We make service parts for older carburettor engines and have nothing for one engine family whose windscreen wipers run on vacuum.
We need a camshaft-driven mechanical fuel pump with a built-in vacuum booster for the wipers.

1. Volume: 20,000 a year, priced for the middle of the market.
2. Mounting: a flat engine face with two 3/8 in bolts 44.45 mm apart, in line with the camshaft.
3. Drive: a 20 mm wide eccentric, centred between the bolts. It meets the pump's arm 111 mm inside the face. At its lowest it is 13 mm to one side of the bolts' line, and it pushes toward that line. Lift is 10 mm, on some engines 9 to 12. Contact at least 9 mm wide. Up to 2,000 strokes a minute.
4. Fuel: 31 to 38 kPa with the carburettor shut, at any of those lifts. At least 0.4 L/min at idle (300 strokes a minute). Pulses smoothed inside the pump.
5. A full carburettor must stop the fuel, not the wipers.
6. Vacuum: at least 24 kPa at the wiper port with the throttle open. Strong manifold vacuum must reach the wipers through the pump.
7. Fuel outlet side tight at 1.5 bar.
8. Connections: 1/8-27 NPT for fuel in, fuel out and wipers. The manifold's plain 3 mm pipe pushes on by hand.
9. Size without pipes: 150 mm out from the engine face, 130 mm along the camshaft, 225 mm across it. Mass up to 1.8 kg.
10. Environment: petrol, engine oil, 90 °C. Oil must stay out of the fuel, and a fuel leak must show outside.
11. Service: a garage renews the perishable parts on either side with a screwdriver, leaving the drive in place.
12. Shop: we have presses, lathes, machining centres, grinding and heat treatment. Regular suppliers cover iron and light-alloy casting, forging, sintering, cold heading, plastics, rubber, springs, welding, plating and standard fasteners.

---

## What the eccentric has to drive

The pump does two jobs from one cam, and they must not depend on each other. When the float bowl is full the fuel side has to stand still while the vacuum side keeps working. When manifold vacuum is strong, the vacuum side may stand still instead.

Diaphragms suit both jobs: they need no sliding seal against petrol, and a spring on each sets its pressure. The cam loads the springs.

The pad is about 124.5 mm from the pivot, so 10 mm of lift turns the arm 10/124.5 = 0.080 rad, or 4.6°. The fuel rod, 55 mm behind the pivot, then strokes 4.4 mm, and the vacuum rod at 67 mm strokes 5.4 mm.

The worst load is on the vacuum rod. Its spring gives 177 N at full lift, and I allow 40 kPa of vacuum behind the diaphragm on about 5,000 mm², another 200 N. That makes 380 N. With 84 N on the fuel rod and 2.4 N m from the arm's return spring, the pad sees (380 × 67 + 84 × 55 + 2,400)/124.5 = 261 N. I design the arm for 300 N.

## Two diaphragms in a 150 by 130 mm space

| Choice | Option | Result |
|---|---|---|
| Layout | Side by side on one side of the arm | Flanges of 105 and 102 mm need 207 mm; the space there is 150 × 130 mm. Loses |
| | Both on one rod | Trapped fuel would stop the wipers too. Loses |
| | One on each side of the arm | 200 mm across the camshaft, 136 mm out. Chosen |
| Drive | Arm fixed to both rods | Trapped fuel would hold the arm off the cam and stop the wipers too. Loses |
| | Loose links that the arm pushes one way | Each diaphragm can wait at full stroke. Chosen |
| Arm | One forging | The 9 mm slot for the links must be milled. Loses |
| | Riveted steel plies | The slot is the space between the plies. Chosen |

## Links that can stay behind

Three links turn on the arm's bush: one for fuel on the mid-plane and one for vacuum on each side of it. A horn on the arm pushes their heels. All the tips move toward the vacuum side, so the fuel rod is pulled and the vacuum rod is pushed.

If a diaphragm is held, its heel leaves the horn and the arm swings idle. The arm therefore needs its own return spring, which gives 2.4 N m at full lift. I estimate that the arm needs 1.5 N m to follow the cam at 2,000 strokes a minute.

The pad is four plies wide: 3 + 3 × 2.5 = 10.5 mm. Without the extra side plate it would be 8 mm, under the 9 mm asked. Bending along the 8 mm thick blade stays near 60 MPa: at 30 mm from the pivot it is 18.7 mm deep, and 300 N × 94.5 mm / (8 × 18.7²/6) = 61 MPa.

## Fuel pressure comes from one spring

The fuel spring has 1.9 mm wire, 24.5 mm outside diameter and 6 active coils, so its rate is about 1.9 N/mm. It gives 75 N at low cam and 84 N at 10 mm lift.

The diaphragm's fold rolls inward as the rod is pulled, so I estimate that its working area falls from 2,800 to 2,300 mm². At full lift 84/2,300 gives 36.5 kPa, and the rubber's stiffness takes 2 to 4 kPa of that. My estimate for the pump chamber is 32 to 35 kPa. The outlet valve's spring takes another 4 kPa, worked out below, so the shut outlet gets 28 to 31 kPa.

The low rate is for the other lifts. At 9 mm the spring gives 83 N on about 2,350 mm², and at 12 mm 85 N on about 2,150 mm². Less the rubber's share, that makes 31.3 to 33.3 kPa and 35.5 to 37.5 kPa in the chamber, but 27.3 to 29.3 kPa and 31.5 to 33.5 kPa at the outlet. The 9 and 10 mm lifts miss 31 kPa, so the valve spring must be softened and the fuel spring matched to it. A spring of 3.2 N/mm with 84 N at 9 mm would give 88 N at 12 mm and up to 39 kPa in the chamber, 1 kPa too much once the valve takes almost nothing.

A plain nitrile membrane over the fuel cover flexes against air trapped in a cap and smooths the pulses. The cap has no vent, because the trapped air carries the pressure.

## Wiper air on both halves of the stroke

The vacuum spring gives 137 N at low cam. The mean radius between plate and clamp is about 40 mm, so the area is about 5,000 mm² and the vacuum 27 kPa before valve losses.

A duct also joins the wiper port to the room behind the diaphragm. That room draws air on the other half of the stroke and exhausts it into the engine. Strong manifold vacuum opens both cover valves and draws wiper air straight through.

One caged valve serves all six places, two for fuel and four for air. Its disc lifts 1.5 mm and opens π × 7 × 1.5 = 33 mm², close to the 38 mm² of its bore. Its spring, pressed 0.7 mm at 0.23 N/mm, holds it shut with 0.16 N, which is 4 kPa on that bore. The wiper port therefore gets 27 − 4 = 23 kPa, and less when the outlet behind the diaphragm resists too.

## Keeping oil, petrol and air apart

Each rod runs in a reamed 8 mm guide behind a lip seal. The seal is pressed in, 0.2 mm oversize, and not staked, because a garage must be able to renew it. The vacuum pulls on it with only 0.04 N/mm² × 154 mm² = 6 N. The rod's end is 7.1 mm, smaller than the seal's lip, and a cone leads the lip on to the full 7.97 mm. A 2.5 mm vent behind the fuel diaphragm shows a leak outside.

Each diaphragm is its own gasket: 1.9 mm squeezed to 1.6 mm. It bends over clamp edges of 1.5 mm radius.

## Materials and processes at 20,000 a year

Zinc is about 2.4 times as dense as aluminium. With the pump estimated at 1.45 kg, it would pass 1.8 kg if the aluminium castings weighed only 0.3 kg, and they weigh more.

| Pieces | Material | Process | What it asks of the shape |
|---|---|---|---|
| Body, two covers, cap | Aluminium A380 | Pressure die cast; sealing faces machined | Draft, even walls, cored pockets |
| Arm plies, vacuum links | 16MnCr5 | Stamped, case hardened; running holes and pad ground | Rounded corners, gentle steps |
| Fuel link | S355 | Stamped, folded, case hardened | A steel that takes the tight fold |
| Bush, pin | 16MnCr5 | Cold formed, hardened, ground | Chamfers |
| Rods | C10C | Cold headed, case hardened, ground | Stem that can be upset |
| Rivets | C10C; 23MnB4 at the root, where the links thrust | Cold headed | Room for the set heads |
| Diaphragms | Nitrile round nylon cloth | Compression moulded | A slack fold |
| Pulsator membrane, valve gaskets | Nitrile | Die cut | Flat |
| Diaphragm plates, valve retainer | S355, zinc plated | Blanked; plates dished | One thickness |
| Spring seats, washers, link spacer | DC01, zinc plated | Blanked, formed | One thickness |
| Valve seats and cages | Brass C260 | Drawn; crimped together | Thin, even sheet |
| Valve discs | Bakelite | Moulded | Parting line off the sealing face |
| Port plug; tube | 6061-T6; stainless 304 | Turned; sawn, then flared and beaded | Press fits |
| Pipe sleeve | Nitrile | Moulded | Bore smaller than the pipe |

Lip seals, slotted screws and lock washers are bought. Springs are coiled to our sizes.

## Building it so that it comes apart

1. Rivet the arm, then grind its pad and both bush holes in one holding.
2. Lay the links in the slot and push in the bush.
3. Fit the seals and two valves to the body.
4. Rivet each diaphragm stack on its rod.
5. Put in the arm spring and linkage, drive in the pivot pin and stake the body over it.
6. Fit the covers' valves, and the plug, tube and sleeve.
7. Push the fuel rod through its spring and the link's slot, and lock its T-end with a quarter turn. Fit the fuel cover, pulsator membrane and cap.
8. Push in the vacuum rod, then fit its spring and cover.
9. Test on a cam rig.

Both diaphragms come out with the pin in place: one rod pulls straight out, the other after a quarter turn. A screwdriver then levers out the rod seals, and its handle pushes in the new ones.

## Check against the brief

| Target | Verdict |
|---|---|
| 20,000 a year, mid price | Processes suit the volume; not costed |
| Engine face and bolts | Met: holes at 44.45 mm |
| Eccentric 111 mm inside the face, 13 mm off the bolts' line | Met: the pad spans 97 to 131 mm, and its face lies 13 mm off with the arm about 1° from its stop |
| Lift 9 to 12 mm | Met: at 12 mm the vacuum rod uses 7.6 of its 8.5 mm |
| Contact 9 mm wide | Met: 10.5 mm |
| 2,000 strokes a minute | To be tested: return torque 2.4 N m against an estimated 1.5 |
| 31 to 38 kPa | Missed at 9 and 10 mm lift: estimated 27.3 to 29.3 at 9 mm, 28 to 31 at 10 mm and 31.5 to 33.5 at 12 mm. Needs softer valve springs and a matching fuel spring; then to be tested at both lifts |
| 0.4 L/min at idle | Met on swept volume: 2,300 mm² × 4.4 mm × 300 = 3.0 L/min |
| Pulses smoothed | To be tested |
| Full carburettor leaves wipers working | Met: separate links |
| 24 kPa vacuum | Missed: about 23 estimated at low cam. Needs softer valve springs; then to be tested |
| Manifold vacuum passes through | Met: both valves open that way |
| Tight at 1.5 bar | To be tested |
| Connections | Met: three NPT ports, and a sleeve of 2.6 mm bore for the 3 mm pipe |
| 150 × 130 × 225 mm | Met: 136 × 118 × 200 mm |
| 1.8 kg | Estimated 1.45 kg; to be weighed |
| Petrol, oil, 90 °C | Nitrile suits them; seal life to be tested |
| Oil out of the fuel, leak shows | Met by the rod seals and vent |
| Screwdriver service | Missed in part: both diaphragms, the fuel valves and the rod seals come out, but the air valves are fixed in the castings. Before release they need a fastening that a screwdriver frees. It has to be sunk in their pockets, because the vacuum plate comes down to the cover's roof and leaves no room for screw heads |

The weak spots are still open. One fuel spring has to serve every lift, so even with no loss at the valve the pressure comes within 0.5 kPa of both limits, which is about 1 N of spring load. Springs are not usually coiled that closely, so these must be sorted by load. The vacuum falls short at low cam; if softer valve springs don't cure that, a stiffer vacuum spring would raise it, and the load on the links and root rivets too. The new fastening for the air valves is not yet in the model.

design.py (build123d, millimetres) builds the pieces and their assembly, and ends with product, the parts list, where each made piece names the folder of its shop programs. Its other words: bodies: what moves as one, the first standing still; joins: how the copies of a body hold; joints: a tree, each at 0 in the pose drawn; stops: copies that meet at the end of a range; couples: gears, screws, belts and cables; followers: pushed along until they touch; springs: their two ends; order: each copy with the way it comes from, and how far; show: about six seconds of the product at work; stands: false if it is held, hung or bolted down; mounted: what a wall, door or bench holds; slings: cloth or cord fast to two bodies; part_of: the larger machine; yearly: how many are made in a year; spec: the ratings, loads, sizes and flows of such a product; turn: leaves its place by turning. Part 1 of 2:

FILE: design.py
"""Mechanical fuel pump with vacuum booster. The diaphragms work along y, the arm points along x, the pivot stands along z."""
from functools import cache
from math import cos, radians, sin, tan

from build123d import *


AXIS_Z, DRAFT, WALL = 62, 2, 2.5
SCREW_D, SMALL_SCREW_D, SCREW_PITCH = 4.83, 4.17, 25.4 / 32  # No. 10-32 UNF and No. 8-32 UNC
SCREW_L, CENTRE_SCREW_L, SMALL_SCREW_L = 15.9, 22.2, 7.9  # 5/8 in; 7/8 and 5/16 in
SCREW_HOLE, SMALL_HOLE, SCREW_CORE, LOCK_T = 5.3, 4.6, 3.7, 1.2
VAC_TAP, FUEL_TAP, CAP_TAP, RETAINER_TAP, RUN_OUT, DRILL_POINT = 9.2, 8.5, 9, 8, 1.3, 0.7  # depths of the threads
PORT_D, PORT_TAPER, PORT_PITCH, HAND_TIGHT = 10.24, 1 / 16, 25.4 / 27, 4.1  # 1/8-27 NPT, ASME B1.20.1; the major diameter is at the face
PORT_DRILL = 8.8
PORT_SINK_D, PORT_DEPTH = 11, 9
COAT_T, FABRIC_T = 0.8, 0.3  # a diaphragm is nylon cloth between two coats of nitrile
MEMBRANE_T, PULSATOR_T, SQUEEZE = FABRIC_T + 2 * COAT_T, 1.5, 0.15  # squeeze on each face
GAP, PULSATOR_GAP = MEMBRANE_T - 2 * SQUEEZE, PULSATOR_T - 2 * SQUEEZE
CLAMP_EDGE = 1.5  # the radius of the rims over which the diaphragms flex
ALLOY, NITRILE, CLOTH, BRASS, STAINLESS = "aluminium A380", "rubber NBR", "fabric", "brass C260", "stainless steel 304"
SHEET_STEEL, CASE_STEEL, RIVET_STEEL, SPRING_STEEL = "steel DC01", "case-hardening steel 16MnCr5", "cold-heading steel C10C", "spring steel"
PLATE_STEEL = "structural steel S355"
BORON_STEEL = "bolt steel 23MnB4"  # for the rivets that carry the links' thrust

# Vacuum cover: heights from its face, which is y = 0
VAC_R, VAC_PCD, VAC_SCREWS, EAR_R = 52.5, 108, 8, 5.5
RIM_H, EAR_H, DOME_H, RECESS_H, TOWER_H, BOSS_H, PORT_H = 4.5, 6.5, 14, 10.5, 47.5, 37, 41.5
LOBE_X, LOBE_R, BOSS_X = 60.5, 12, 30.5
PLUG_D, TUBE_D, SLEEVE_H, SLEEVE_L, SLEEVE_STEP = 12.7, 4, 42.5, 27, 17.5
SLOT_ANGLES = (15, 10, 10, 60, 130, 15, 20, 75)
VAC_CLAMP_R, ROOF_H, SPRING_H, INLET_DEPTH, INLET_WALL, NICHE_D = 46, RECESS_H - WALL, 44, 7.2, 8, 4.6
DUCT_LEAN, DUCT_D, DUCT_L, PLUG_L, TUBE_L, TUBE_WALL, FLARE_L, BEAD = 40, 6, 41, 5, 19, 0.6, 1, 0.3
PLUG_OUTSIDE, PLUG_BORE = PLUG_D + 0.05, TUBE_D - 0.06  # press fits
# Sections are corners (r, z, radius); ridges are rows (reach, radius, z)
VAC_COVER_SECTION = [(0, 0), (VAC_R, 0), (VAC_R - 0.3, RIM_H, 1), (48.5, RIM_H, 1.5), (47, DOME_H, 3), (37.5, DOME_H, 2), (35.5, RECESS_H, 2),
                     (15.5, RECESS_H, 1.5), (13, TOWER_H, 3.5), (6.2, TOWER_H, 1), (5, TOWER_H - 0.8, 1), (0, TOWER_H - 0.8)]
BOSS_FOOT = [(0, DOME_H), (11.4, DOME_H), (11.2, 18, 0.3)]
OUTLET_BOSS = [*BOSS_FOOT, (10.3, 18.4, 0.8), (9.8, BOSS_H, 2), (0, BOSS_H)]
INLET_BOSS = [*BOSS_FOOT, (9.7, 18.4, 1.2), (9.2, BOSS_H, 0.5), (8.5, BOSS_H + 0.2), (8.3, PORT_H, 1.5), (0, PORT_H)]
RIB = [(43.9, 1.4, ROOF_H + 1), (43.7, 1.2, DOME_H - 0.6), (12.5, 0.7, 35)]
WEB = [(28, 2.2, ROOF_H + 1), (27, 1.3, 30), (10.5, 0.7, TOWER_H - 2)]
DUCT_RIDGE = [(LOBE_X + 0.5, 5.7, RIM_H - 0.5), (BOSS_X + 4, 4.1, BOSS_H - 1)]
DUCT_MOUTH = [(LOBE_X, 4.2, 0), (LOBE_X, 3.7, 3.5), (50.5, 3.1, 15)]
VAC_CHAMBER = [(0, -1), (49, -1), (49, 0), (VAC_CLAMP_R, 0, CLAMP_EDGE), (45.3, ROOF_H, 0.8), (12.8, ROOF_H, 2),
               (10.7, SPRING_H, 0.6), (0, SPRING_H)]

# Body
BOWL_Y, BOX_R, WELL_R, VAC_RIM_Y, GATE_Z = 17, 11.5, 15.5, 7.5, 53.5
FUEL_X, FUEL_Y, DOME_Y, FUEL_R, FUEL_PCD, FUEL_SCREWS = 12, 81.5, 76, 51, 92, 10
FACE_X, FLANGE_T, BOLT_BOSS_L, BOLT_BOSS_R, SPOT_D, BOLT_GRIP = 80, 7, 20.5, 11, 18, 20
BOLT_Y, BOLT_SPAN, BOLT_HOLE = 49.5, 44.45, 10.7  # engine face: two 3/8 in hexagon bolts on lock washers, 1 3/4 in apart
PIVOT_X, PIVOT_Y, PIN_BOSS_H, PIN_D, LUG_H = 67, 36.5, 30.5, 6.35, 0.8
PIN_L, PIN_HOLE, LEAD_IN = 50, PIN_D - 0.03, 0.6  # a drive fit
FUEL_CLAMP_R, WELL_Y, BOWL_VALVE_X, BOWL_BOSS_Y, FUEL_BOSS_Y = 36, 58.5, 24, 10.5, 72
SEAL_D, SEAL_H, GUIDE_D, PASSAGE_D, VENT_D, EXHAUST_D = 14, 4, 8, 6, 2.5, 11
GUIDE_DEPTH, FLOOR_DEPTH, PASSAGE_L, VENT_L, NOSE_R, FOOT_L = 18, 12, 18, 5, 8.8, 35
FLANGE_HALF = [(5, 13, 14), (BOLT_Y, 33, 9), (77, 15, 9)]
BOWL = [(0, GAP), (49, GAP), (47.5, BOWL_Y - 1.5, 6), (0, BOWL_Y + 1.5)]
WAIST = [(0, 13.3), (BOX_R, 13.3, 11), (BOX_R, 52.5, 0.8), (12.1, 53, 0.5), (12.2, 56, 0.4), (WELL_R, 56.2, 2.8), (WELL_R, 71, 1), (0, 71.5)]
NOSE = [(0, 16), (NOSE_R + 4, 16.8), (NOSE_R, 18.6, 2.5), (NOSE_R, 59, 6), (0, 59.5)]  # round the vacuum rod's guide and the links' tips
WAIST_FOOT = [(0, 16), (15, 16.8), (10.7, 18.4, 2), (11, 22), (0, 22)]  # blends the waist into the bowl
DOME = [(0, -9), (37.5, -5.3, 3.5), (38.5, -0.4, 1.2), (41, 0.3), (41, 2), (0, 2)]
FUEL_FLANGE = [(0, -1.8), (FUEL_R, 0.4, 0.8), (FUEL_R, FUEL_Y - DOME_Y), (0, FUEL_Y - DOME_Y)]
PIN_BOSS = [(0, 1), (8.5, 1), (6.3, PIN_BOSS_H, 1), (0, PIN_BOSS_H)]
PIN_RIB, PIN_RIB_ANGLE = [(22, 2, 1), (21, 1.5, 17.5), (0.5, 1.2, PIN_BOSS_H - 0.7)], 224
BOWL_ROOM = [(0, 0), (49, 0), (49, GAP), (VAC_CLAMP_R, GAP, CLAMP_EDGE), (45.3, BOWL_Y - 4, 3), (0, BOWL_Y - 1)]
WELL = [(0, FUEL_BOSS_Y), (9.1, FUEL_BOSS_Y, 0.5), (9.6, WELL_Y, 0.4), (12.8, WELL_Y, 0.5), (13.4, DOME_Y - 5, 2), (35, DOME_Y - 2.8, 2),
        (FUEL_CLAMP_R, FUEL_Y, CLAMP_EDGE), (39, FUEL_Y), (39, FUEL_Y + 1), (0, FUEL_Y + 1)]

# Fuel cover and pulsator: heights from the cover's face, angles from the line through the valves
COVER_TURN, FUEL_EAR_H, LUG_ANGLE = 36, 6, 234
PULSE_R, PULSE_H, CAP_PCD, CAP_ANGLE, CAP_EAR_R, CAP_EAR_H = 39.5, 28, 87, 18, 7, 6
PORTS = [(126, 55, 0, 19.5), (36, 52, 13.5, 17.5)]  # angle, reach, offset and width of the inlet's boss
PORT_Z, PORT_L, DECK_H, CAP_H, VALVE_X, RETAINER_Y, RETAINER_T = 15.5, 21.5, 10, 13, 14, 13, 1.6
PULSE_ROOM_R, CENTRE_BOSS_R, BEAD_W, GROOVE_W = 35, 5, 2, 2.6  # the cap seals on a narrow bead inside a groove
FUEL_CHAMBER = [(0, -1), (39, -1), (39, 0), (FUEL_CLAMP_R, 0, CLAMP_EDGE), (33, DECK_H, 4), (0, DECK_H)]
RETAINER = [(-26, -10, 6), (0, -19.5, 8), (26, -10, 6), (26, 10, 6), (0, 19.5, 8), (-26, 10, 6)]

# Rocker arm: corners (x, y, radius) about the pivot
PLY_T, CORE_T, PLY_JOGGLE = 2.5, 3, (30.5, 25, 4)  # a joggle's middle, angle and inner radius
RIVET_D, RIVET_HOLE, RIVET_HEAD_D, RIVET_HEAD_H, RIVET_EDGE = 3.2, 3.3, 5.5, 1.7, 0.9  # a shank swells to fill its holes as it is set
HORN_RIVET = (8.5, 17.5)  # behind the links' heels
ROOT_RIVETS, ARM_RIVETS, PAD_RIVETS = [(15.5, -1.5), (16, 6.5), HORN_RIVET], [(40.5, 0.5)], [(115.5, 1), (130.5, 4)]
ROOT_GRIP, ARM_GRIP, PAD_GRIP = 3 * CORE_T + 2 * PLY_T, CORE_T + 2 * PLY_T, CORE_T + 3 * PLY_T
CAM_X, CAM_Y, CAM_ANGLE = 101.5, -7.5, 12  # the cam face starts here; it is ground flush across the plies after riveting
CAM_FACE = [(CAM_X + x, CAM_Y + x * tan(radians(CAM_ANGLE)), r) for x, r in ((0, 20), (8.5, 1.5), (42.5, 1.5))]
TIP, NECK, ROOT_Y = [CAM_FACE[2], (141.5, 6, 2), (130, 9.5, 6)], (107, 4), (-8.3, 11.3)
BLADE = [CAM_FACE[0], *TIP, (*NECK, 20)]
HUB_X, HEEL_X, HORN_Y, TOE_X, TOE_Y = 8.5, 3.5, 22.5, 10, -23.5  # the horn that drives the links, and the toe that stops on the body
HORN = [(15.5, ROOT_Y[1] + 0.5, 1.5), (13, HORN_Y, 4)]
ROOT = [*HORN, (HEEL_X, HORN_Y, 1.5), (HEEL_X, 10.5, 3), (HUB_X, 4.5, 6), (HUB_X, -12, 3), (TOE_X, -16, 3), (TOE_X, TOE_Y, 1.5),
        (14.5, TOE_Y, 1.5), (16.5, ROOT_Y[0], 3)]
OUTER_PLY = [(-9, -HUB_X, 8), *BLADE, *HORN, (HEEL_X, HORN_Y, 5), (-9, 5, 9)]
MIDDLE_PLY, PACKING = [*ROOT, *BLADE], [*ROOT, *[(21, y, 1.5) for y in ROOT_Y]]
PAD_PLATE = [CAM_FACE[1], *TIP, (*NECK, 1.5)]
ALL_RIVETS = ROOT_RIVETS + ARM_RIVETS + PAD_RIVETS
CAM_LOW, CAM_HIGH, SWING = 1, 5.6, 7  # degrees: the cam's lift is 10 mm at the pad (9 to 12 will do), clear of the stops at 0 and SWING

# Links, spacer and bush
LINK_T, LINK_Z, LINK_RISE, LINK_HOLE, LINK_JOGGLE = 2, 1.8, 1.7, 9.6, (-50, 18, 3)
FORK_X, FORK_TOP, FORK_GAP, FORK_JOGGLE = -58, 16, 4, (-45.5, 30, 3)  # the fuel link's tip is folded back into a slot for its rod's neck
FORK_RISE = (FORK_GAP + LINK_T) / 2
FUEL_HOOK, VAC_HOOK = (-54, 11), (-67.3, -3.5)  # where each rod bears on its link's crown
CROWN_R, CROWN_L, CROWN_SLOPE = 8, 3, radians(15)
CROWN = [(x, abs(x) * tan(CROWN_SLOPE) + CROWN_R - CROWN_R / cos(CROWN_SLOPE), r) for x, r in ((-CROWN_L, 1), (0, CROWN_R), (CROWN_L, 1))]
FUEL_TIP, VAC_TIP = [[(hook[0] + x, hook[1] + y, r) for x, y, r in CROWN] for hook in (FUEL_HOOK, VAC_HOOK)]
HEEL_Y = (14, 17.5)  # where the horn bears
HEEL = [(HUB_X - 0.5, -HUB_X, 7.5), (HUB_X - 0.5, 4, 6), (HEEL_X - 1, 10.3, 4), (HEEL_X, HEEL_Y[0], 3), (HEEL_X, HEEL_Y[1], 1)]
FOLD = [(FORK_X, FORK_TOP), (FORK_X, FUEL_TIP[0][1])]
FUEL_LINK = [*HEEL, (-35, FORK_TOP, 20), *FOLD, *FUEL_TIP, (-41, 9, 15), (-2, -HUB_X, 8)]
FORK_LEG = [*FOLD, *FUEL_TIP, (FUEL_TIP[2][0], FORK_TOP, 1)]
VAC_LINK = [*HEEL, (-1, HEEL_Y[1], 8), (-39, 1.2, 15), (-56, 1.2, 20), (VAC_TIP[0][0], 3, 1.5), *VAC_TIP, (-61, -3, 10), (-47, -HUB_X, 12)]
SPACER_T, SPACER_Z, SHIM_D, SHIM_T, SHIM_Z, SHIM_HOLE, BRIDGE_Y = 0.6, 1.1, 15.5, 0.5, 3.9, 9.7, 29.5
SPUR_X, SPUR_Y = -3, 24  # the arm spring's seat
CHEEK = [(HEEL_X, HEEL_Y[1], 3), (HEEL_X - 1, 9.5, 3), (7, 3.5, 6), (7, -7, 6), (-7, -7, 6), (-7, 3, 6), (SPUR_X, 15, 3),
         (SPUR_X, SPUR_Y - 2.8, 0.3), (-7, SPUR_Y - 2, 1), (-7, SPUR_Y + 2, 1), (SPUR_X, SPUR_Y + 2.8, 0.3)]
BUSH_D, BUSH_HOLE, BUSH_BORE, BUSH_L, CHAMFER = 9.53, 9.5, 6.4, 15, 0.3

# Diaphragm stacks and rods
VAC_PLATE_R, FUEL_PLATE_R, PLATE_T, PLATE_LIP = 34, 26, 1.2, 2.5
VAC_SAG, FUEL_SAG, VAC_STROKE, FUEL_STROKE = 3.8, 2.6, 8.5, 6.8
WASHER_D, WASHER_T, CUP_T, STEM_D, STEM_HOLE, UPSET_D, UPSET_H = 14, 1.5, 0.8, 4.9, 5, 8, 2
STACK, STEM_GRIP = 2 * WASHER_T + CUP_T + 2 * PLATE_T + GAP, STEM_D - 0.6
VAC_MID, FUEL_MID = GAP / 2 + VAC_SAG, FUEL_Y + GAP / 2 + FUEL_SAG
VAC_CUP_Y, FUEL_CUP_Y = VAC_MID - GAP / 2 - PLATE_T, FUEL_MID - GAP / 2 - PLATE_T
VAC_ROD_Y, FUEL_ROD_Y = VAC_CUP_Y - CUP_T - WASHER_T + STACK, FUEL_CUP_Y - CUP_T - WASHER_T
ROD_D, ROD_END_D, ROD_LEAD = GUIDE_D - 0.03, 7.1, 1.2  # ground for guide and seal; the end is smaller than the seal's lip, and a cone leads it on
TEE_L, TEE_T, NECK_D, NECK_L, NECK_R = 2.5, FORK_GAP - 0.4, 3, 5.6, 0.5  # the fuel rod's T-end passes the link's slot and locks with a quarter turn
VAC_ROD_L, FUEL_ROD_L = PIVOT_Y + VAC_HOOK[1] - VAC_ROD_Y, FUEL_ROD_Y - PIVOT_Y - FUEL_HOOK[1] + TEE_L  # under the shoulder

# Caged valves
VALVE_D, VALVE_BORE, THROAT_D, SEAT_T, SEAT_H, CAGE_T, CAGE_H = 18, 7, 14.5, 0.4, 0.8, 0.4, 6
DISC_D, DISC_T, LIFT, GASKET_D, GASKET_T, GASKET_GAP = 10.5, 1.2, 1.5, 17.8, 1, 0.8
VALVE_RIM, CAGE_STEP = 2 * SEAT_T + CAGE_T, SEAT_H + DISC_T + LIFT
VALVE_SINK, POCKET_D = VALVE_RIM + GASKET_GAP, VALVE_D + 0.1  # a valve drops into its pocket and is held down on its gasket
LOBE_POCKET_D = VALVE_D - 0.04  # a light press that doesn't warp the seat; punch marks would spoil the diaphragm's joint here
SEAT = [(VALVE_BORE / 2, SEAT_H - SEAT_T), (4.2, SEAT_H - SEAT_T, 0.4), (4.9, 0, 0.8), (VALVE_D / 2, 0, 0.5)]  # the disc seals on the raised land
CAGE = [(0, CAGE_H - CAGE_T), (3.2, CAGE_H - CAGE_T, 0.6), (3.3, CAGE_STEP, 0.9), (5.85, CAGE_STEP, 0.6), (5.9, SEAT_T, 0.9), (8.5, SEAT_T)]
WINDOW, WINDOWS = [(4.6, -2, 0.5), (6.6, -2.9, 0.5), (7.2, 0, 4), (6.6, 2.9, 0.5), (4.6, 2, 0.5)], 4

# Springs: wire, outside, active coils, free length, fitted length
VAC_SPRING = (2.5, 20, 10, 63, round(SPRING_H + VAC_CUP_Y - CUP_T, 1))  # 137 to 177 N on the cam, for 25 to 33 kPa of vacuum at the port
FUEL_SPRING = (1.9, 24.5, 6, 61.8, round(FUEL_CUP_Y - CUP_T - WELL_Y, 1))  # 75 to 84 N on the cam; the low rate suits lifts of 9 to 12 mm
ARM_SPRING = (1.6, 10.5, 7, 25, 20)  # 2.4 N m at full lift; the arm needs 1.5 to follow the cam at 2,000 strokes a minute
VALVE_SPRING = (0.3, 5, 3, 4.3, round(CAGE_H - CAGE_T - SEAT_H - DISC_T, 1))

# The body's room for the linkage: from y, to y about the pivot, width, depth from the engine face, draft
SPRING_DEPTH = FACE_X - PIVOT_X - SPUR_X + ARM_SPRING[4]
LEVER_ROOMS = [(-19, 19.5, 16.4, FACE_X - 7, 1), (-12.4, 18.5, 12, FACE_X + 4.6, 1), (15.5, 32, 21, SPRING_DEPTH, DRAFT),
               (5.5, 23, 27, BOLT_BOSS_L - 3, DRAFT), (-25, 33.5, 24, FACE_X - PIVOT_X - TOE_X, 5)]

# Diaphragms, dished plates and spring cups: the underside's corners (r, z, radius)
VAC_FOLD, FUEL_FOLD = [[(0, sag), (plate - 1.5, sag, 3), (rim - 4.5, -1.2, 5), (rim - 1.5, 0, 3), (2 * rim, 0)]
                       for rim, plate, sag in ((VAC_CLAMP_R, VAC_PLATE_R, VAC_SAG), (FUEL_CLAMP_R, FUEL_PLATE_R, FUEL_SAG))]
VAC_PLATE, FUEL_PLATE = [[(STEM_HOLE / 2, 0), (r - PLATE_LIP, 0, 4.5), (r, PLATE_LIP)] for r in (VAC_PLATE_R, FUEL_PLATE_R)]
VAC_CUP, FUEL_CUP = [[(STEM_HOLE / 2, 0), (d / 2 + 2.5, 0, 2.4), (d / 2 + 2.5, 2.7)] for d in (VAC_SPRING[1], FUEL_SPRING[1])]


def back(x, y):
    """A place whose z axis points to the fuel side."""
    return Location((x, y, 0), (-90, 0, 0))


def front(x, y):
    """A place whose z axis points to the vacuum side."""
    return Location((x, y, 0), (90, 0, 0))


FLIP, ON_BASE = Rot(180, 0, 0), (Align.CENTER, Align.CENTER, Align.MIN)
BOTH_SIDES = [Location(), FLIP]
VAC_HOLES = PolarLocations(VAC_PCD / 2, VAC_SCREWS, 180 / VAC_SCREWS).locations
FUEL_HOLES = PolarLocations(FUEL_PCD / 2, FUEL_SCREWS).locations
CAP_HOLES = PolarLocations(CAP_PCD / 2, 2, CAP_ANGLE).locations
CENTRE_HOLE = [Location()]  # the pulsator cap's third screw
RETAINER_HOLES = PolarLocations(RETAINER_Y, 2, 90).locations
BOLT_HOLES = [Pos(FACE_X, BOLT_Y, z) * Rot(0, 90, 0) for z in (BOLT_SPAN / 2, -BOLT_SPAN / 2)]
FUEL_POCKETS = [Pos(-VALVE_X, 0), Pos(VALVE_X, 0)]  # inlet, outlet
FUEL_PORTS = [Rot(0, 0, angle) * Pos(reach, side, PORT_Z) * Rot(0, 90, 0) for angle, reach, side, _ in PORTS]
AIR_POCKETS = [Pos(BOSS_X, 0, ROOF_H + INLET_DEPTH - VALVE_SINK - LUG_H) * Rot(0, 0, -90), Pos(-BOSS_X, 0, ROOF_H)]  # where their valves are staked
LOBE_POCKET, BOWL_POCKET = back(LOBE_X, GAP), back(BOWL_VALVE_X, BOWL_BOSS_Y)  # inlet and outlet behind the vacuum diaphragm
SEAL_SEATS = [front(0, BOWL_BOSS_Y), back(FUEL_X, FUEL_BOSS_Y)]
DUCT = Pos(LOBE_X, 0, 0) * Rot(0, 180 - DUCT_LEAN, 0)

PASSAGE = Pos(40, 6.5, 0) * Rot(0, 0, 15) * Rot(0, -90, 0)  # from the bowl to the lobe's valve
VENT = Pos(FUEL_X, 63, -WELL_R) * FLIP


def outline(corners):
    """A face from corners (x, y) or (x, y, radius)."""
    with BuildSketch() as sketch:
        Polygon(*[c[:2] for c in corners], align=None)
        for x, y, radius in [c for c in corners if len(c) == 3]:
            fillet(sketch.vertices().sort_by_distance((x, y, 0))[0], radius)
    return sketch.sketch


def oblong(length, width, radius):
    with BuildSketch() as sketch:
        RectangleRounded(length, width, radius)
    return sketch.sketch

def ear(reach, radius, root, flare=10):
    """An ear that ends in a round about (reach, 0) and widens back to x = root."""
    tip = reach + radius * sin(radians(flare))
    a, b = [(radius + (reach - x) * sin(radians(flare))) / cos(radians(flare)) for x in (tip, root)]
    with BuildSketch() as sketch:
        with BuildLine():
            Polyline((tip, a), (root, b), (root, -b), (tip, -a))
            ThreePointArc((tip, -a), (reach + radius, 0), (tip, a))
        make_face()
    return sketch.sketch


def band(corners, thickness):
    """The section of a sheet whose underside runs through corners toward +x."""
    with BuildSketch() as sketch:
        with BuildLine():
            FilletPolyline([c[:2] for c in corners], radius=[c[2] for c in corners[1:-1]])
            offset(amount=thickness, side=Side.LEFT)
        make_face()
    return sketch.sketch


def turned(corners, sheet=0):
    """A solid of revolution from corners (r, z, radius); with sheet, a dish of that thickness."""
    with BuildPart() as part:
        with BuildSketch(Plane.XZ):
            add(band(corners, sheet) if sheet else outline(corners))
        revolve(axis=Axis.Z)
    return part.part


def tunnel(corners, length):
    """A shape that is turned on its -x side and runs straight on along +x."""
    with BuildPart() as part:
        with BuildSketch(Plane.YZ) as half:
            add(outline(corners))
        revolve(axis=Axis.Z, revolution_arc=180)
        for side in (half.sketch, half.sketch.mirror(Plane.XZ)):
            extrude(side, length, dir=(1, 0, 0))
    return part.part


def pad(sketch, height, edge=0, taper=DRAFT):
    """A drafted boss with a rounded top edge."""
    with BuildPart() as part:
        extrude(sketch, height, dir=(0, 0, 1))
        draft(part.faces().filter_by(Plane.XY, reverse=True), Plane.XY, taper)
        if edge:
            fillet(part.edges().group_by(Axis.Z)[-1], edge)
    return part.part


def ridge(root, rows):
    """A rib with a round crest, through rows (reach, radius, z)."""
    with BuildPart() as part:
        for reach, radius, z in rows:
            with BuildSketch(Plane.XY.offset(z)):
                add(ear(reach, radius, root + z * tan(radians(DRAFT)), 0))
        loft(ruled=True)
    return part.part


def roof(y, slope=1):
    """All that lies in front of y, drafted each way from z = 0."""
    with BuildPart() as part:
        with BuildSketch(Plane.YZ):
            eaves = y - 90 * tan(radians(slope))
            Polygon((-40, -90), (eaves, -90), (y, 0), (eaves, 90), (-40, 90), align=None)
        extrude(amount=120, both=True)
    return part.part


def ring(outside, bore, height):
    with BuildPart() as part:
        Cylinder(outside / 2, height, align=ON_BASE)
        Hole(bore / 2)
    return part.part


def stamping(corners, holes, thickness, joggle=None, rise=0):
    """A plate with holes {diameter: places}, stepped by rise beyond its joggle; the underside is z = 0 at the pivot."""
    with BuildPart() as part:
        with BuildSketch(Plane.XY.offset(min(rise, 0))):
            add(outline(corners))
            for d, places in holes.items():
                with Locations(*places):
                    Circle(d / 2, mode=Mode.SUBTRACT)
        extrude(amount=thickness + abs(rise))
        if joggle:
            x, angle, radius = joggle
            run, (a, b) = abs(rise) / tan(radians(angle)) / 2, (0, rise) if x > 0 else (rise, 0)
            x += thickness / 2 * tan(radians(angle / 2)) * (1 if b > a else -1)
            with BuildSketch(Plane.XZ):
                add(band([(-200, a), (x - run, a, radius + thickness * (b > a)), (x + run, b, radius + thickness * (b < a)), (200, b)], thickness))
            extrude(amount=50, both=True, mode=Mode.INTERSECT)
    return part.part


def cored(d, depth, taper=DRAFT):
    """The room of a core pin that enters at z = 0 and points down."""
    return turned([(0, 0), (d / 2, 0), (d / 2 - depth * tan(radians(taper)), -depth, 0.8), (0, -depth)])


def valve_pocket(seat, beyond):
    """The cored room for a valve on a shoulder at depth seat, and the passage that ends at the corner beyond."""
    r = POCKET_D / 2 - 0.45
    return turned([(0, 0), (r + seat * tan(radians(DRAFT)), 0), (r, seat), (THROAT_D / 2, seat), beyond, (0, beyond[1])])


def tap(d, depth):
    """A screw hole, drilled past its thread."""
    r, floor = round(d - SCREW_PITCH, 1) / 2, -depth - RUN_OUT
    add(turned([(0, 0), (d / 2, 0), (d / 2, -depth), (r, -depth), (r, floor), (0, floor - DRILL_POINT)]), mode=Mode.SUBTRACT)


def pipe_port(depth):
    """A drilled and countersunk hole with a taper thread, in which a fitting wedges tight."""
    CounterSinkHole(PORT_DRILL / 2, PORT_SINK_D / 2, depth, 90)
    add(turned([(0, 0), (PORT_D / 2, 0), ((PORT_D - PORT_TAPER * PORT_DEPTH) / 2, -PORT_DEPTH), (0, -PORT_DEPTH)]), mode=Mode.SUBTRACT)


def punches(bore):
    return PolarLocations(bore / 2 + 0.45, 3, 90)


def stake(bore):
    """Three punch marks round a bore; each pushes a lug over what lies in it."""
    with punches(bore):
        Cylinder(1.4, LUG_H, align=ON_BASE)
        Cone(0.9, 0.1, 0.6, align=ON_BASE, mode=Mode.SUBTRACT)


def ring_stake(bore, lip):
    """A ring punch sinks a groove round a bore, and so pushes in a lip with corners (inward, depth)."""
    r, side = bore / 2, outline(lip).area ** 0.5
    add(turned([(r - inward, depth) for inward, depth in lip]))
    add(turned([(r + 0.1, 0), (r + 0.1 + side, side), (r + 0.1 + 2 * side, 0)]), mode=Mode.SUBTRACT)


def lobe(grow=0):
    return ear(LOBE_X, LOBE_R + grow, BOSS_X, 5)


def vacuum_flange(grow=0):
    with BuildSketch() as sketch:
        Circle(VAC_R + 3)
        with Locations(VAC_HOLES):
            add(ear(0, EAR_R + 3, -10))
        add(lobe(3))
        offset(amount=grow - 3)
    return sketch.sketch


def pulsator_flange(radius, ear_r):
    with BuildSketch() as sketch:
        Circle(radius + 3)
        with Locations(CAP_HOLES):
            add(ear(0, ear_r + 3, -12))
        offset(amount=-3)
    return sketch.sketch


def pulsator_room():
    """One of the pulsator's two rooms."""
    with BuildSketch() as sketch:
        Circle(PULSE_ROOM_R)
        split(bisect_by=Plane.YZ.offset(-1.5), keep=Keep.BOTTOM)
        Circle(CENTRE_BOSS_R, mode=Mode.SUBTRACT)
        fillet(sketch.vertices(), 5)
    return sketch.sketch


def vacuum_bowl():
    """The body's vacuum end: eared rim, bowl, and the cheek that carries the lobe toward the engine."""
    with BuildPart() as rim:
        with Locations(front(0, VAC_RIM_Y)):
            add(pad(vacuum_flange(), VAC_RIM_Y - GAP))
        add(roof(VAC_RIM_Y), mode=Mode.INTERSECT)
    with BuildPart() as bowl:
        with BuildSketch(Plane(front(0, GAP))) as cheek:
            Circle(VAC_R + 1.6)
            Rectangle(60, 83, align=(Align.MIN, Align.CENTER), mode=Mode.INTERSECT)
            fillet(cheek.vertices().group_by(Axis.X)[1], 5)
            add(lobe(1.6))
            with Locations(Pos(VAC_HOLES[0].position.X, 0)), PolarLocations(VAC_HOLES[0].position.Y, 2, 90):
                add(ear(0, EAR_R + 1.6, -15, DRAFT))
            offset(amount=-2)
        extrude(amount=-BOWL_Y)
        add(roof(BOWL_Y + 0.8), mode=Mode.INTERSECT)
        fillet([edge for edge in bowl.edges() if edge.center().Y > BOWL_Y - 1 and edge.bounding_box().size.Z + abs(edge.center().Z) > 1], 1)
        with Locations(back(0, 0)):
            add(turned(BOWL))
        add(rim.part)
        fillet([edge for edge in bowl.edges(Select.NEW) if edge.center().X < -10 and edge.center().Y > GAP + 1], 1)
    return bowl.part


def fuel_dome():
    with BuildPart() as dome, Locations(back(FUEL_X, DOME_Y)):
        add(tunnel(DOME, 60))
        Cylinder(FUEL_R, 30, mode=Mode.INTERSECT)
        add(turned(FUEL_FLANGE))
    return dome.part


def engine_flange():
    with BuildPart() as flange:
        with BuildSketch(Plane.YZ.offset(FACE_X)):
            add(outline([(y, -z, r) for y, z, r in FLANGE_HALF] + FLANGE_HALF[::-1]))
        extrude(amount=-FLANGE_T - 1)
        with Locations(Pos(FACE_X, BOLT_Y) * Rot(0, 0, 90)):
            add(roof(FLANGE_T, 2.3), mode=Mode.INTERSECT)
        fillet([edge for edge in flange.edges() if edge.center().X < FACE_X - 5 and abs(edge.center().Z) > 1], 0.8)
        add(back(PIVOT_X, 0) * tunnel([*WAIST[:2], (BOX_R, BOLT_Y, 5), (0, BOLT_Y)], FACE_X - PIVOT_X - 1))  # the waist's front blends into it
        fillet(flange.edges(Select.NEW), 2.5)
    return flange.part


def lever_box():
    """The waist, wider round the fuel spring's well, with a ribbed boss for the pin on each side; its step clears a socket on each engine bolt."""
    with BuildPart() as box:
        add(back(FUEL_X, 0) * tunnel(WAIST, FACE_X - FUEL_X - 1))
        with Locations((PIVOT_X, PIVOT_Y)), Locations(BOTH_SIDES):
            add(turned(PIN_BOSS))
        fillet(box.edges(Select.NEW), 1.5)
        with Locations(Pos(PIVOT_X + 0.5, PIVOT_Y - 4.3) * Rot(0, 0, PIN_RIB_ANGLE)), Locations(BOTH_SIDES):
            add(ridge(-2, PIN_RIB))
        fillet(box.edges(Select.NEW), 0.9)
        add([back(0, 0) * tunnel(NOSE, FUEL_X), back(FUEL_X, 0) * tunnel(WAIST_FOOT, FOOT_L)])
    return box.part


def lever_room():
    """The room for the linkage, with the arm's stop and the cone for its spring."""
    with BuildPart() as room:
        for low, high, width, depth, taper in LEVER_ROOMS:
            with Locations(((low + high) / 2, 0)):
                add(pad(oblong(high - low, width, 3.5), depth, 0.8, taper))
        with Locations((SPUR_Y, 0, SPRING_DEPTH)):
            add(cored(6.6, 4, 20), mode=Mode.SUBTRACT)
    return Plane((FACE_X, PIVOT_Y, 0), x_dir=(0, 1, 0), z_dir=(-1, 0, 0)) * room.part


@cache
def body_casting():
    with BuildPart() as body:
        add(lever_box())
        add(fuel_dome())
        fillet(body.edges(Select.NEW), 1.5)
        add([vacuum_bowl(), engine_flange()])
        for y, width, height in ((12, 12, 5), (PIVOT_Y + 1.5, 15, 24)):  # webs from the flange to the lobe and to the pin bosses
            with Locations((FACE_X - FLANGE_T, y)), Locations(BOTH_SIDES):
                add(pad(oblong(9, width, 1.5), height))
        with Locations(back(BOWL_VALVE_X, BOWL_Y - 3)):
            add(FLIP * cored(20.5, 9))  # wall round the valve pocket
        with Locations((FACE_X, BOLT_Y)), Locations(BOTH_SIDES), Locations(Rot(0, -89, 0)):
            add(pad(ear(BOLT_SPAN / 2 - 0.3, BOLT_BOSS_R, 3, DRAFT), BOLT_BOSS_L + 0.4, 1.5, taper=3))
        split(bisect_by=Plane.YZ.offset(FACE_X), keep=Keep.BOTTOM)
        with Locations(BOLT_HOLES):
            add(cored(BOLT_HOLE - 0.5, BOLT_BOSS_L - 2), mode=Mode.SUBTRACT)
        with Locations((PIVOT_X, PIVOT_Y)), Locations(BOTH_SIDES), Locations((0, 0, PIN_BOSS_H)):
            add(cored(PIN_D - 0.5, 20, 1.7), mode=Mode.SUBTRACT)
        with Locations((0, 5.7, GATE_Z - 13)):
            add(pad(oblong(40, 7.6, 1), 13))  # land left by the gate
        # Rooms behind the diaphragms, with bosses for the seals and the well for the fuel spring
        with Locations(back(0, 0)):
            add(turned(BOWL_ROOM), mode=Mode.SUBTRACT)
        with Locations(front(BOWL_VALVE_X / 2 + 1, BOWL_Y)):
            add(pad(oblong(BOWL_VALVE_X + 23, 25, 12), BOWL_Y - BOWL_BOSS_Y, 0.5, taper=4))
        fillet(body.edges(Select.NEW), 0.8)
        with Locations(back(FUEL_X, 0)):
            add(turned(WELL), mode=Mode.SUBTRACT)
        with Locations(SEAL_SEATS):
            add([cored(SEAL_D - 0.6, SEAL_H, 5), cored(GUIDE_D - 0.4, 13)], mode=Mode.SUBTRACT)
        add(LOBE_POCKET * valve_pocket(VALVE_SINK, (6.8, 13.4, 1)), mode=Mode.SUBTRACT)
        add(BOWL_POCKET * valve_pocket(LUG_H + VALVE_SINK, (6.9, 6.3, 1)), mode=Mode.SUBTRACT)
        add(lever_room(), mode=Mode.SUBTRACT)
        # Pockets that keep the walls even
        add(front(34.5, DOME_Y) * pad(oblong(14, 26, 3), DOME_Y - WELL_Y, 1.5, taper=2.5), mode=Mode.SUBTRACT)
        with Locations(back(FUEL_X, FUEL_Y)), PolarLocations(43, 2, -47, 188):
            add(cored(5, 8, 4), mode=Mode.SUBTRACT)
        with Locations(front(FUEL_X, FUEL_Y)), PolarLocations(44.5, 2, -18, 72):
            add(pad(oblong(7, 17, 3.4), 9, 1.5, taper=4), mode=Mode.SUBTRACT)
        with Locations(Pos(FACE_X, PIVOT_Y + 2.5) * Rot(0, -90, 0)), GridLocations(36, 0, 2, 1):
            add(pad(oblong(8, 6, 2.5), FLANGE_T + 0.5, 1.2, taper=4), mode=Mode.SUBTRACT)
        with Locations(front(50.3, GAP)), GridLocations(0, 23, 1, 2):
            add(cored(4.4, 13, 2.5), mode=Mode.SUBTRACT)
        with Locations(back(FUEL_X, FUEL_Y)), Locations(FUEL_HOLES[-1], *FUEL_HOLES[:2]):
            add(cored(SCREW_CORE, FUEL_TAP, 3), mode=Mode.SUBTRACT)
        with Locations(front(0, GAP)), Locations(VAC_HOLES[0], VAC_HOLES[-1]):
            add(cored(SCREW_CORE, VAC_TAP, 3), mode=Mode.SUBTRACT)
    return body.part


def make_body(staked=True):
    with BuildPart() as body:
        add(body_casting())
        with Locations(front(0, GAP)), Locations(VAC_HOLES):
            tap(SCREW_D, VAC_TAP)
        with Locations(back(FUEL_X, FUEL_Y)), Locations(FUEL_HOLES):
            tap(SCREW_D, FUEL_TAP)
        with Locations(SEAL_SEATS):
            Hole(SEAL_D / 2, LUG_H + SEAL_H)
            Hole(GUIDE_D / 2, GUIDE_DEPTH)
        with Locations(BOLT_HOLES):
            Hole(BOLT_HOLE / 2, BOLT_BOSS_L + 1)
            with Locations(Pos(0, 0, -BOLT_GRIP) * FLIP):
                Cylinder(SPOT_D / 2, 2, align=ON_BASE, mode=Mode.SUBTRACT)
        with Locations((PIVOT_X, PIVOT_Y, PIN_BOSS_H)):
            Hole(PIN_HOLE / 2, LUG_H + PIN_L)
        with Locations(LOBE_POCKET * FLIP):
            Hole(LOBE_POCKET_D / 2, VALVE_SINK)
        with Locations(BOWL_POCKET * FLIP):
            CounterBoreHole(EXHAUST_D / 2, POCKET_D / 2, LUG_H + VALVE_SINK, FLOOR_DEPTH)
        with Locations(PASSAGE):
            Hole(PASSAGE_D / 2, PASSAGE_L)
        with Locations(VENT):
            Hole(VENT_D / 2, VENT_L)
        if staked:
            with Locations(Pos(PIVOT_X, PIVOT_Y, PIN_BOSS_H) * FLIP):
                stake(PIN_HOLE)
            with Locations(BOWL_POCKET):
                stake(POCKET_D)
    return body.part


@cache
def vacuum_cover_casting():
    with BuildPart() as cover:
        add(turned(VAC_COVER_SECTION))
        add(pad(lobe(), RIM_H, 1))
        with Locations(VAC_HOLES):
            add(pad(ear(0, EAR_R, -10), EAR_H, 0.8))
        fillet(cover.edges(Select.NEW), 0.8)
        with Locations((0, 0, ROOF_H + 1)), GridLocations(2 * BOSS_X, 0, 2, 1):
            add(pad(oblong(25, 25, 6.5), 6.8, 0.8))
        fillet(cover.edges(Select.NEW), 0.8)
        with PolarLocations(0, 2, 90):
            add(ridge(10, RIB))
        fillet(cover.edges(Select.NEW), 1.2)
        for x, section in ((-BOSS_X, OUTLET_BOSS), (BOSS_X, INLET_BOSS)):
            with Locations(Pos(x, 0) * Rot(0, 0, -90)):
                add(turned(section))
        add(ridge(BOSS_X, DUCT_RIDGE))
        fillet(cover.edges(Select.NEW), 0.7)
        with PolarLocations(0, 2):
            add(ridge(8, WEB))
        # The chamber with the spring's tower, the channel under the raised ring, and the valve pockets
        add(turned(VAC_CHAMBER), mode=Mode.SUBTRACT)
        with BuildSketch(mode=Mode.PRIVATE) as channel:
            SlotArc(Edge.make_circle(42.7, start_angle=-156, end_angle=156), 3.8)
        with Locations((0, 0, ROOF_H)):
            add(pad(channel.sketch, DOME_H - RECESS_H, 1.2, taper=8), mode=Mode.SUBTRACT)
        add(ridge(49.5, DUCT_MOUTH), mode=Mode.SUBTRACT)
        with Locations((-BOSS_X, 0, ROOF_H)):
            add(valve_pocket(LUG_H + VALVE_SINK, (5.5, BOSS_H - ROOF_H - WALL, 0.8)), mode=Mode.SUBTRACT)
        with Locations((BOSS_X, 0, ROOF_H)):
            add(valve_pocket(INLET_DEPTH, (6.3, PORT_H - INLET_WALL - ROOF_H, 0.8)), mode=Mode.SUBTRACT)
        with Locations(AIR_POCKETS[0]), punches(POCKET_D):  # niches down to the ledges on which the sunk inlet valve is staked
            add(Pos(0, 0, -5) * FLIP * cored(NICHE_D, 5, 3), mode=Mode.SUBTRACT)
    return cover.part


def make_vacuum_cover(staked=True):
    with BuildPart() as cover:
        add(vacuum_cover_casting())
        with Locations(DUCT):
            Hole(DUCT_D / 2, DUCT_L)
        with Locations(VAC_HOLES):
            Hole(SCREW_HOLE / 2)
        with Locations((BOSS_X, 0, PORT_H)):
            pipe_port(PORT_DEPTH)
        with Locations((-BOSS_X, 0, BOSS_H)):
            Hole(PLUG_D / 2, PLUG_L)
            if staked:
                with Locations(FLIP):
                    ring_stake(PLUG_D, [(0, 0), (CHAMFER, 0), (0, CHAMFER)])
        with Locations(AIR_POCKETS):
            with Locations((0, 0, LUG_H + VALVE_SINK - INLET_DEPTH)):
                Cylinder(POCKET_D / 2, INLET_DEPTH, align=ON_BASE, mode=Mode.SUBTRACT)
            if staked:
                stake(POCKET_D)
    return cover.part

@cache
def fuel_cover_casting():
    with BuildPart() as rooms:
        with Locations(Pos(0, 0, PULSE_H) * FLIP), PolarLocations(0, 2):
            add(pad(pulsator_room(), PULSE_H - DECK_H - 3.5, 1.5, taper=2.5))
        with Locations(RETAINER_HOLES):
            add(turned([(0, DECK_H), (4.8, DECK_H), (4.2, DECK_H + 12, 1), (0, DECK_H + 12)]), mode=Mode.SUBTRACT)
    with BuildPart() as cover:
        add(turned([(0, 0), (FUEL_R, 0), (FUEL_R - 0.2, 3.5, 0.8), (PULSE_R + 0.2, 3.5, 1.5), (PULSE_R - 1, 6), (0, 6)]))
        add(pad(pulsator_flange(PULSE_R, CAP_EAR_R + 0.3), PULSE_H, taper=1))
        with Locations(*FUEL_HOLES, Rot(0, 0, LUG_ANGLE) * FUEL_HOLES[0]):
            add(pad(ear(0, 5.5, -9, 0), FUEL_EAR_H))
        for angle, reach, side, width in PORTS:
            with Locations(Rot(0, 0, angle) * Pos(reach - 14, side)):
                add(pad(oblong(30, width, 2.5), PORT_Z + 8.5, 1.5, taper=1.5))
                add(Pos(5.5, 0) * pad(oblong(10, width - 6, 3), 8, 1.5, taper=4), mode=Mode.SUBTRACT)
        add(rooms.part, mode=Mode.SUBTRACT)
        # The pump chamber, the valve pockets, and pockets that keep the walls even
        add(turned(FUEL_CHAMBER), mode=Mode.SUBTRACT)
        with Locations((0, 0, DECK_H)), Locations(FUEL_POCKETS):
            add(valve_pocket(VALVE_SINK, (7, 5)), mode=Mode.SUBTRACT)
        with Locations(CAP_HOLES):
            add([FLIP * cored(7, 15, 2.5), Pos(0, 0, PULSE_H) * cored(SCREW_CORE, CAP_TAP, 3)], mode=Mode.SUBTRACT)
        add(Pos(0, 0, PULSE_H) * cored(SCREW_CORE, CAP_TAP, 3), mode=Mode.SUBTRACT)
    return cover.part


def make_fuel_cover():
    with BuildPart() as cover:
        add(fuel_cover_casting())
        with Locations(FUEL_HOLES):
            Hole(SCREW_HOLE / 2)
        with Locations((0, 0, PULSE_H)), Locations(CAP_HOLES + CENTRE_HOLE):
            tap(SCREW_D, CAP_TAP)
        with Locations(Pos(0, 0, DECK_H) * FLIP), Locations(RETAINER_HOLES):
            tap(SMALL_SCREW_D, RETAINER_TAP)
        with Locations(Pos(0, 0, DECK_H) * FLIP), Locations(FUEL_POCKETS):
            Hole(POCKET_D / 2, VALVE_SINK)
        with Locations(FUEL_PORTS):
            Box(40, 20, 2, align=ON_BASE, mode=Mode.SUBTRACT)
            pipe_port(PORT_L)
    return cover.part


def make_pulsator_cap():
    """Its two domes trap the air against which the membrane flexes; the centre screw holds its bead down between the ears."""
    with BuildPart() as cap:
        add(pad(pulsator_flange(PULSE_R + 1.5, CAP_EAR_R), CAP_EAR_H, 1))
        add(turned([(0, 0), (38.5, 0), (37.5, CAP_H, 5), (0, CAP_H)]))
        fillet(cap.edges(Select.NEW), 0.8)
        with BuildSketch(mode=Mode.PRIVATE) as groove:
            SlotArc(Edge.make_circle(PULSE_ROOM_R + BEAD_W + GROOVE_W / 2, start_angle=CAP_ANGLE + 12, end_angle=CAP_ANGLE + 168), GROOVE_W)
        with PolarLocations(0, 2):
            add([pad(pulsator_room(), CAP_H - WALL, 3, taper=3), pad(groove.sketch, 0.8, 0.5, taper=10)], mode=Mode.SUBTRACT)
        for places, height in ((CAP_HOLES, CAP_EAR_H), (CENTRE_HOLE, CAP_H)):
            with Locations(places):
                Cone(SCREW_HOLE / 2, SCREW_HOLE / 2 + height * tan(radians(DRAFT)), height, align=ON_BASE, mode=Mode.SUBTRACT)
    return cap.part


def make_pulsator_membrane():
    """Plain nitrile, so that it stretches: the air behind it carries the pressure, and the cap's domes stop it."""
    with BuildPart() as membrane:
        extrude(pulsator_flange(PULSE_R + 3.5, CAP_EAR_R + 1.3), PULSATOR_T, dir=(0, 0, 1))
        with Locations(CAP_HOLES + CENTRE_HOLE):
            Hole(SCREW_HOLE / 2)
    return membrane.part


def vacuum_rim(lining=0):
    """The outline of the vacuum diaphragm, with holes that leave room for a lining."""
    with BuildSketch() as rim:
        add(vacuum_flange(0.7))
        with Locations((0, AXIS_Z - 10)):
            RectangleRounded(17.5, 20, 3.5)  # tab
        with Locations((LOBE_X, 0)):
            Circle(6 + lining, mode=Mode.SUBTRACT)  # lets the duct's air through
        with Locations(VAC_HOLES):
            Circle(SCREW_HOLE / 2 + lining, mode=Mode.SUBTRACT)
        Circle(STEM_GRIP / 2 + lining, mode=Mode.SUBTRACT)
    return rim.sketch


def fuel_rim(lining=0):
    with BuildSketch() as rim:
        Circle(FUEL_R + 1.8)
        with Locations(FUEL_HOLES):
            Circle(SCREW_HOLE / 2 + lining, mode=Mode.SUBTRACT)
        Circle(STEM_GRIP / 2 + lining, mode=Mode.SUBTRACT)
    return rim.sketch


def folded(rim, fold, thickness):
    """A layer from a diaphragm's underside up, with a slack fold between plate and rim."""
    with BuildPart() as part:
        add(turned(fold, thickness))
        extrude(rim, 10, both=True, mode=Mode.INTERSECT)
    return part.part


def fabric(rim, fold):
    """The nylon cloth that carries the pressure; nitrile lines its holes."""
    return folded(rim(COAT_T), fold, COAT_T + FABRIC_T) - folded(rim(), fold, COAT_T)


def diaphragm(rim, fold):
    """Nitrile, cured on to both faces of the cloth; its middle hole seals on the stem."""
    return folded(rim(), fold, MEMBRANE_T) - fabric(rim, fold)


def make_vacuum_fabric():
    return fabric(vacuum_rim, VAC_FOLD)


def make_vacuum_diaphragm():
    return diaphragm(vacuum_rim, VAC_FOLD)


def make_fuel_fabric():
    return fabric(fuel_rim, FUEL_FOLD)


def make_fuel_diaphragm():
    return diaphragm(fuel_rim, FUEL_FOLD)


def plate(corners):
    with BuildPart() as part:
        add(turned(corners, PLATE_T))
        Cylinder(corners[-1][0] - 0.9, 4 * PLATE_LIP, mode=Mode.INTERSECT)
    return part.part


def make_vacuum_plate():
    return plate(VAC_PLATE)


def make_fuel_plate():
    return plate(FUEL_PLATE)


def make_spring_seat():
    return turned(VAC_CUP, CUP_T)


def make_spring_retainer():
    return turned(FUEL_CUP, CUP_T)


def make_rod_washer():
    return ring(WASHER_D, STEM_HOLE, WASHER_T)


def shank(length):
    """A rod's corners from its lead-in up: the shoulder is z = 0, and the stem is upset over the diaphragm's stack."""
    return [(ROD_END_D / 2, -length), (ROD_D / 2, ROD_LEAD - length), (ROD_D / 2, 0), (STEM_D / 2, 0), (STEM_D / 2, STACK),
            (UPSET_D / 2, STACK), (UPSET_D / 2, STACK + UPSET_H, 1.5), (0, STACK + UPSET_H)]


def make_vacuum_rod():
    """A push rod: the spring keeps its flat end on the links, and it draws straight out."""
    return turned([(0, -VAC_ROD_L), *shank(VAC_ROD_L)])


def make_fuel_rod():
    """A pull rod: its T-end lies across both legs of the link's slot."""
    r, tee, neck = ROD_END_D / 2, TEE_L - FUEL_ROD_L, TEE_L + NECK_L - FUEL_ROD_L
    with BuildPart() as rod:
        add(turned([(0, -FUEL_ROD_L), (r, -FUEL_ROD_L, NECK_R), (r, tee), (NECK_D / 2, tee, NECK_R), (NECK_D / 2, neck, NECK_R), *shank(-neck)]))
        with Locations((0, 0, -FUEL_ROD_L)), GridLocations(TEE_T + ROD_D, 0, 2, 1):
            Box(ROD_D, ROD_D, TEE_L + NECK_R, align=ON_BASE, mode=Mode.SUBTRACT)
    return rod.part


def make_upper_ply():
    return stamping(OUTER_PLY, {RIVET_HOLE: ALL_RIVETS, BUSH_HOLE: [(0, 0)]}, PLY_T, PLY_JOGGLE, -CORE_T)


def make_lower_ply():
    return stamping(OUTER_PLY, {RIVET_HOLE: ALL_RIVETS, BUSH_HOLE: [(0, 0)]}, PLY_T, PLY_JOGGLE, CORE_T)


def make_middle_ply():
    return stamping(MIDDLE_PLY, {RIVET_HOLE: ALL_RIVETS}, CORE_T)


def make_packing_ply():
    return stamping(PACKING, {RIVET_HOLE: ROOT_RIVETS}, CORE_T)


def make_pad_plate():
    return stamping(PAD_PLATE, {RIVET_HOLE: PAD_RIVETS}, PLY_T)


def rivet(grip):
    r, head, top = RIVET_HOLE / 2, RIVET_HEAD_D / 2, grip + RIVET_HEAD_H
    return turned([(0, -RIVET_HEAD_H), (head, -RIVET_HEAD_H, RIVET_EDGE), (head, 0), (r, 0), (r, grip), (head, grip), (head, top, RIVET_EDGE), (0, top)])


def make_root_rivet():
    return rivet(ROOT_GRIP)


def make_arm_rivet():
    return rivet(ARM_GRIP)


def make_pad_rivet():
    return rivet(PAD_GRIP)


def make_fuel_link():
    with BuildPart() as link:
        add(stamping(FUEL_LINK, {LINK_HOLE: [(0, 0)]}, LINK_T, FORK_JOGGLE, FORK_RISE))
        revolve(link.faces().sort_by(Axis.X)[0], Axis((FORK_X, 0, LINK_T / 2), (0, -1, 0)), 180)
        extrude(Pos(0, 0, -FORK_RISE) * outline(FORK_LEG), LINK_T, dir=(0, 0, 1))
    return link.part


def make_upper_vacuum_link():
    return stamping(VAC_LINK, {LINK_HOLE: [(0, 0)]}, LINK_T, LINK_JOGGLE, -LINK_RISE)


def make_lower_vacuum_link():
    return stamping(VAC_LINK, {LINK_HOLE: [(0, 0)]}, LINK_T, LINK_JOGGLE, LINK_RISE)


def make_link_spacer():
    """A saddle over the fuel link: it spaces the links, and its cheeks hand the arm spring's force to the horn."""
    with BuildPart() as spacer:
        with BuildSketch(Plane.YZ):
            RectangleRounded(2 * BRIDGE_Y, 2 * (SPACER_Z + SPACER_T), 2 * SPACER_T)
            RectangleRounded(2 * (BRIDGE_Y - SPACER_T), 2 * SPACER_Z, SPACER_T, mode=Mode.SUBTRACT)
        extrude(amount=HUB_X, both=True)
        with BuildSketch():
            add(outline([*CHEEK, (SPUR_X, BRIDGE_Y + 1), (HEEL_X, BRIDGE_Y + 1)]))
            Circle(SHIM_HOLE / 2, mode=Mode.SUBTRACT)
        extrude(amount=5, both=True, mode=Mode.INTERSECT)
    return spacer.part


def make_spacer_washer():
    return ring(SHIM_D, SHIM_HOLE, SHIM_T)


def make_bush():
    with BuildPart() as bush:
        Cylinder(BUSH_D / 2, BUSH_L, align=ON_BASE)
        chamfer(bush.edges().filter_by(GeomType.CIRCLE), CHAMFER)
        Hole(BUSH_BORE / 2)
    return bush.part


def make_pivot_pin():
    with BuildPart() as pin:
        Cylinder(PIN_D / 2, PIN_L, align=ON_BASE)
        chamfer(pin.edges().filter_by(GeomType.CIRCLE), LEAD_IN)
    return pin.part


def make_valve_seat():
    """Its rim is crimped over the cage's flange."""
    r, lip = VALVE_D / 2, 7.5
    with BuildPart() as seat:
        add(turned([*SEAT[:-1], (lip, 0)], SEAT_T))
        add(turned([(lip, 0), SEAT[-1], (r, VALVE_RIM, 0.5), (lip, VALVE_RIM), (lip, SEAT_T + CAGE_T), (r - SEAT_T, SEAT_T + CAGE_T),
                    (r - SEAT_T, SEAT_T), (lip, SEAT_T)]))
    return seat.part


def make_valve_cage():
    """The cup seats the spring, the step stops the disc, and the windows pass the flow."""
    with BuildPart() as cage:
        add(turned(CAGE, CAGE_T))
        with BuildSketch(), PolarLocations(0, WINDOWS):
            add(outline(WINDOW))
        extrude(amount=CAGE_H, mode=Mode.SUBTRACT)
    return cage.part


def make_valve_disc():
    with BuildPart() as disc:
        Cylinder(DISC_D / 2, DISC_T, align=ON_BASE)
    return disc.part


def make_valve_gasket():
    return ring(GASKET_D, THROAT_D, GASKET_T)


def make_valve_retainer():
    return stamping(RETAINER, {THROAT_D: FUEL_POCKETS, SMALL_HOLE: RETAINER_HOLES}, RETAINER_T)


def coil(spring):
    wire, outside, _, _, fitted = spring
    return ring(outside, outside - 2 * wire, fitted)


def make_vacuum_spring():
    return coil(VAC_SPRING)


def make_fuel_spring():
    return coil(FUEL_SPRING)


def make_arm_spring():
    return coil(ARM_SPRING)


def make_valve_spring():
    return coil(VALVE_SPRING)


def make_port_plug():
    with BuildPart() as plug:
        Cylinder(PLUG_OUTSIDE / 2, PLUG_L, align=ON_BASE)
        chamfer(plug.edges().sort_by(Axis.Z)[0], LEAD_IN)
        chamfer(plug.edges().sort_by(Axis.Z)[-1], CHAMFER)
        Hole(PLUG_BORE / 2)
    return plug.part


def make_port_tube():
    """Flared under the plug, and beaded for the sleeve."""
    r = TUBE_D / 2
    outside = [(r + BEAD, -FLARE_L), (r, 0), (r, TUBE_L - 3), (r + BEAD, TUBE_L - 2), (r, TUBE_L)]
    return turned(outside + [(x - TUBE_WALL, z) for x, z in outside[::-1]])
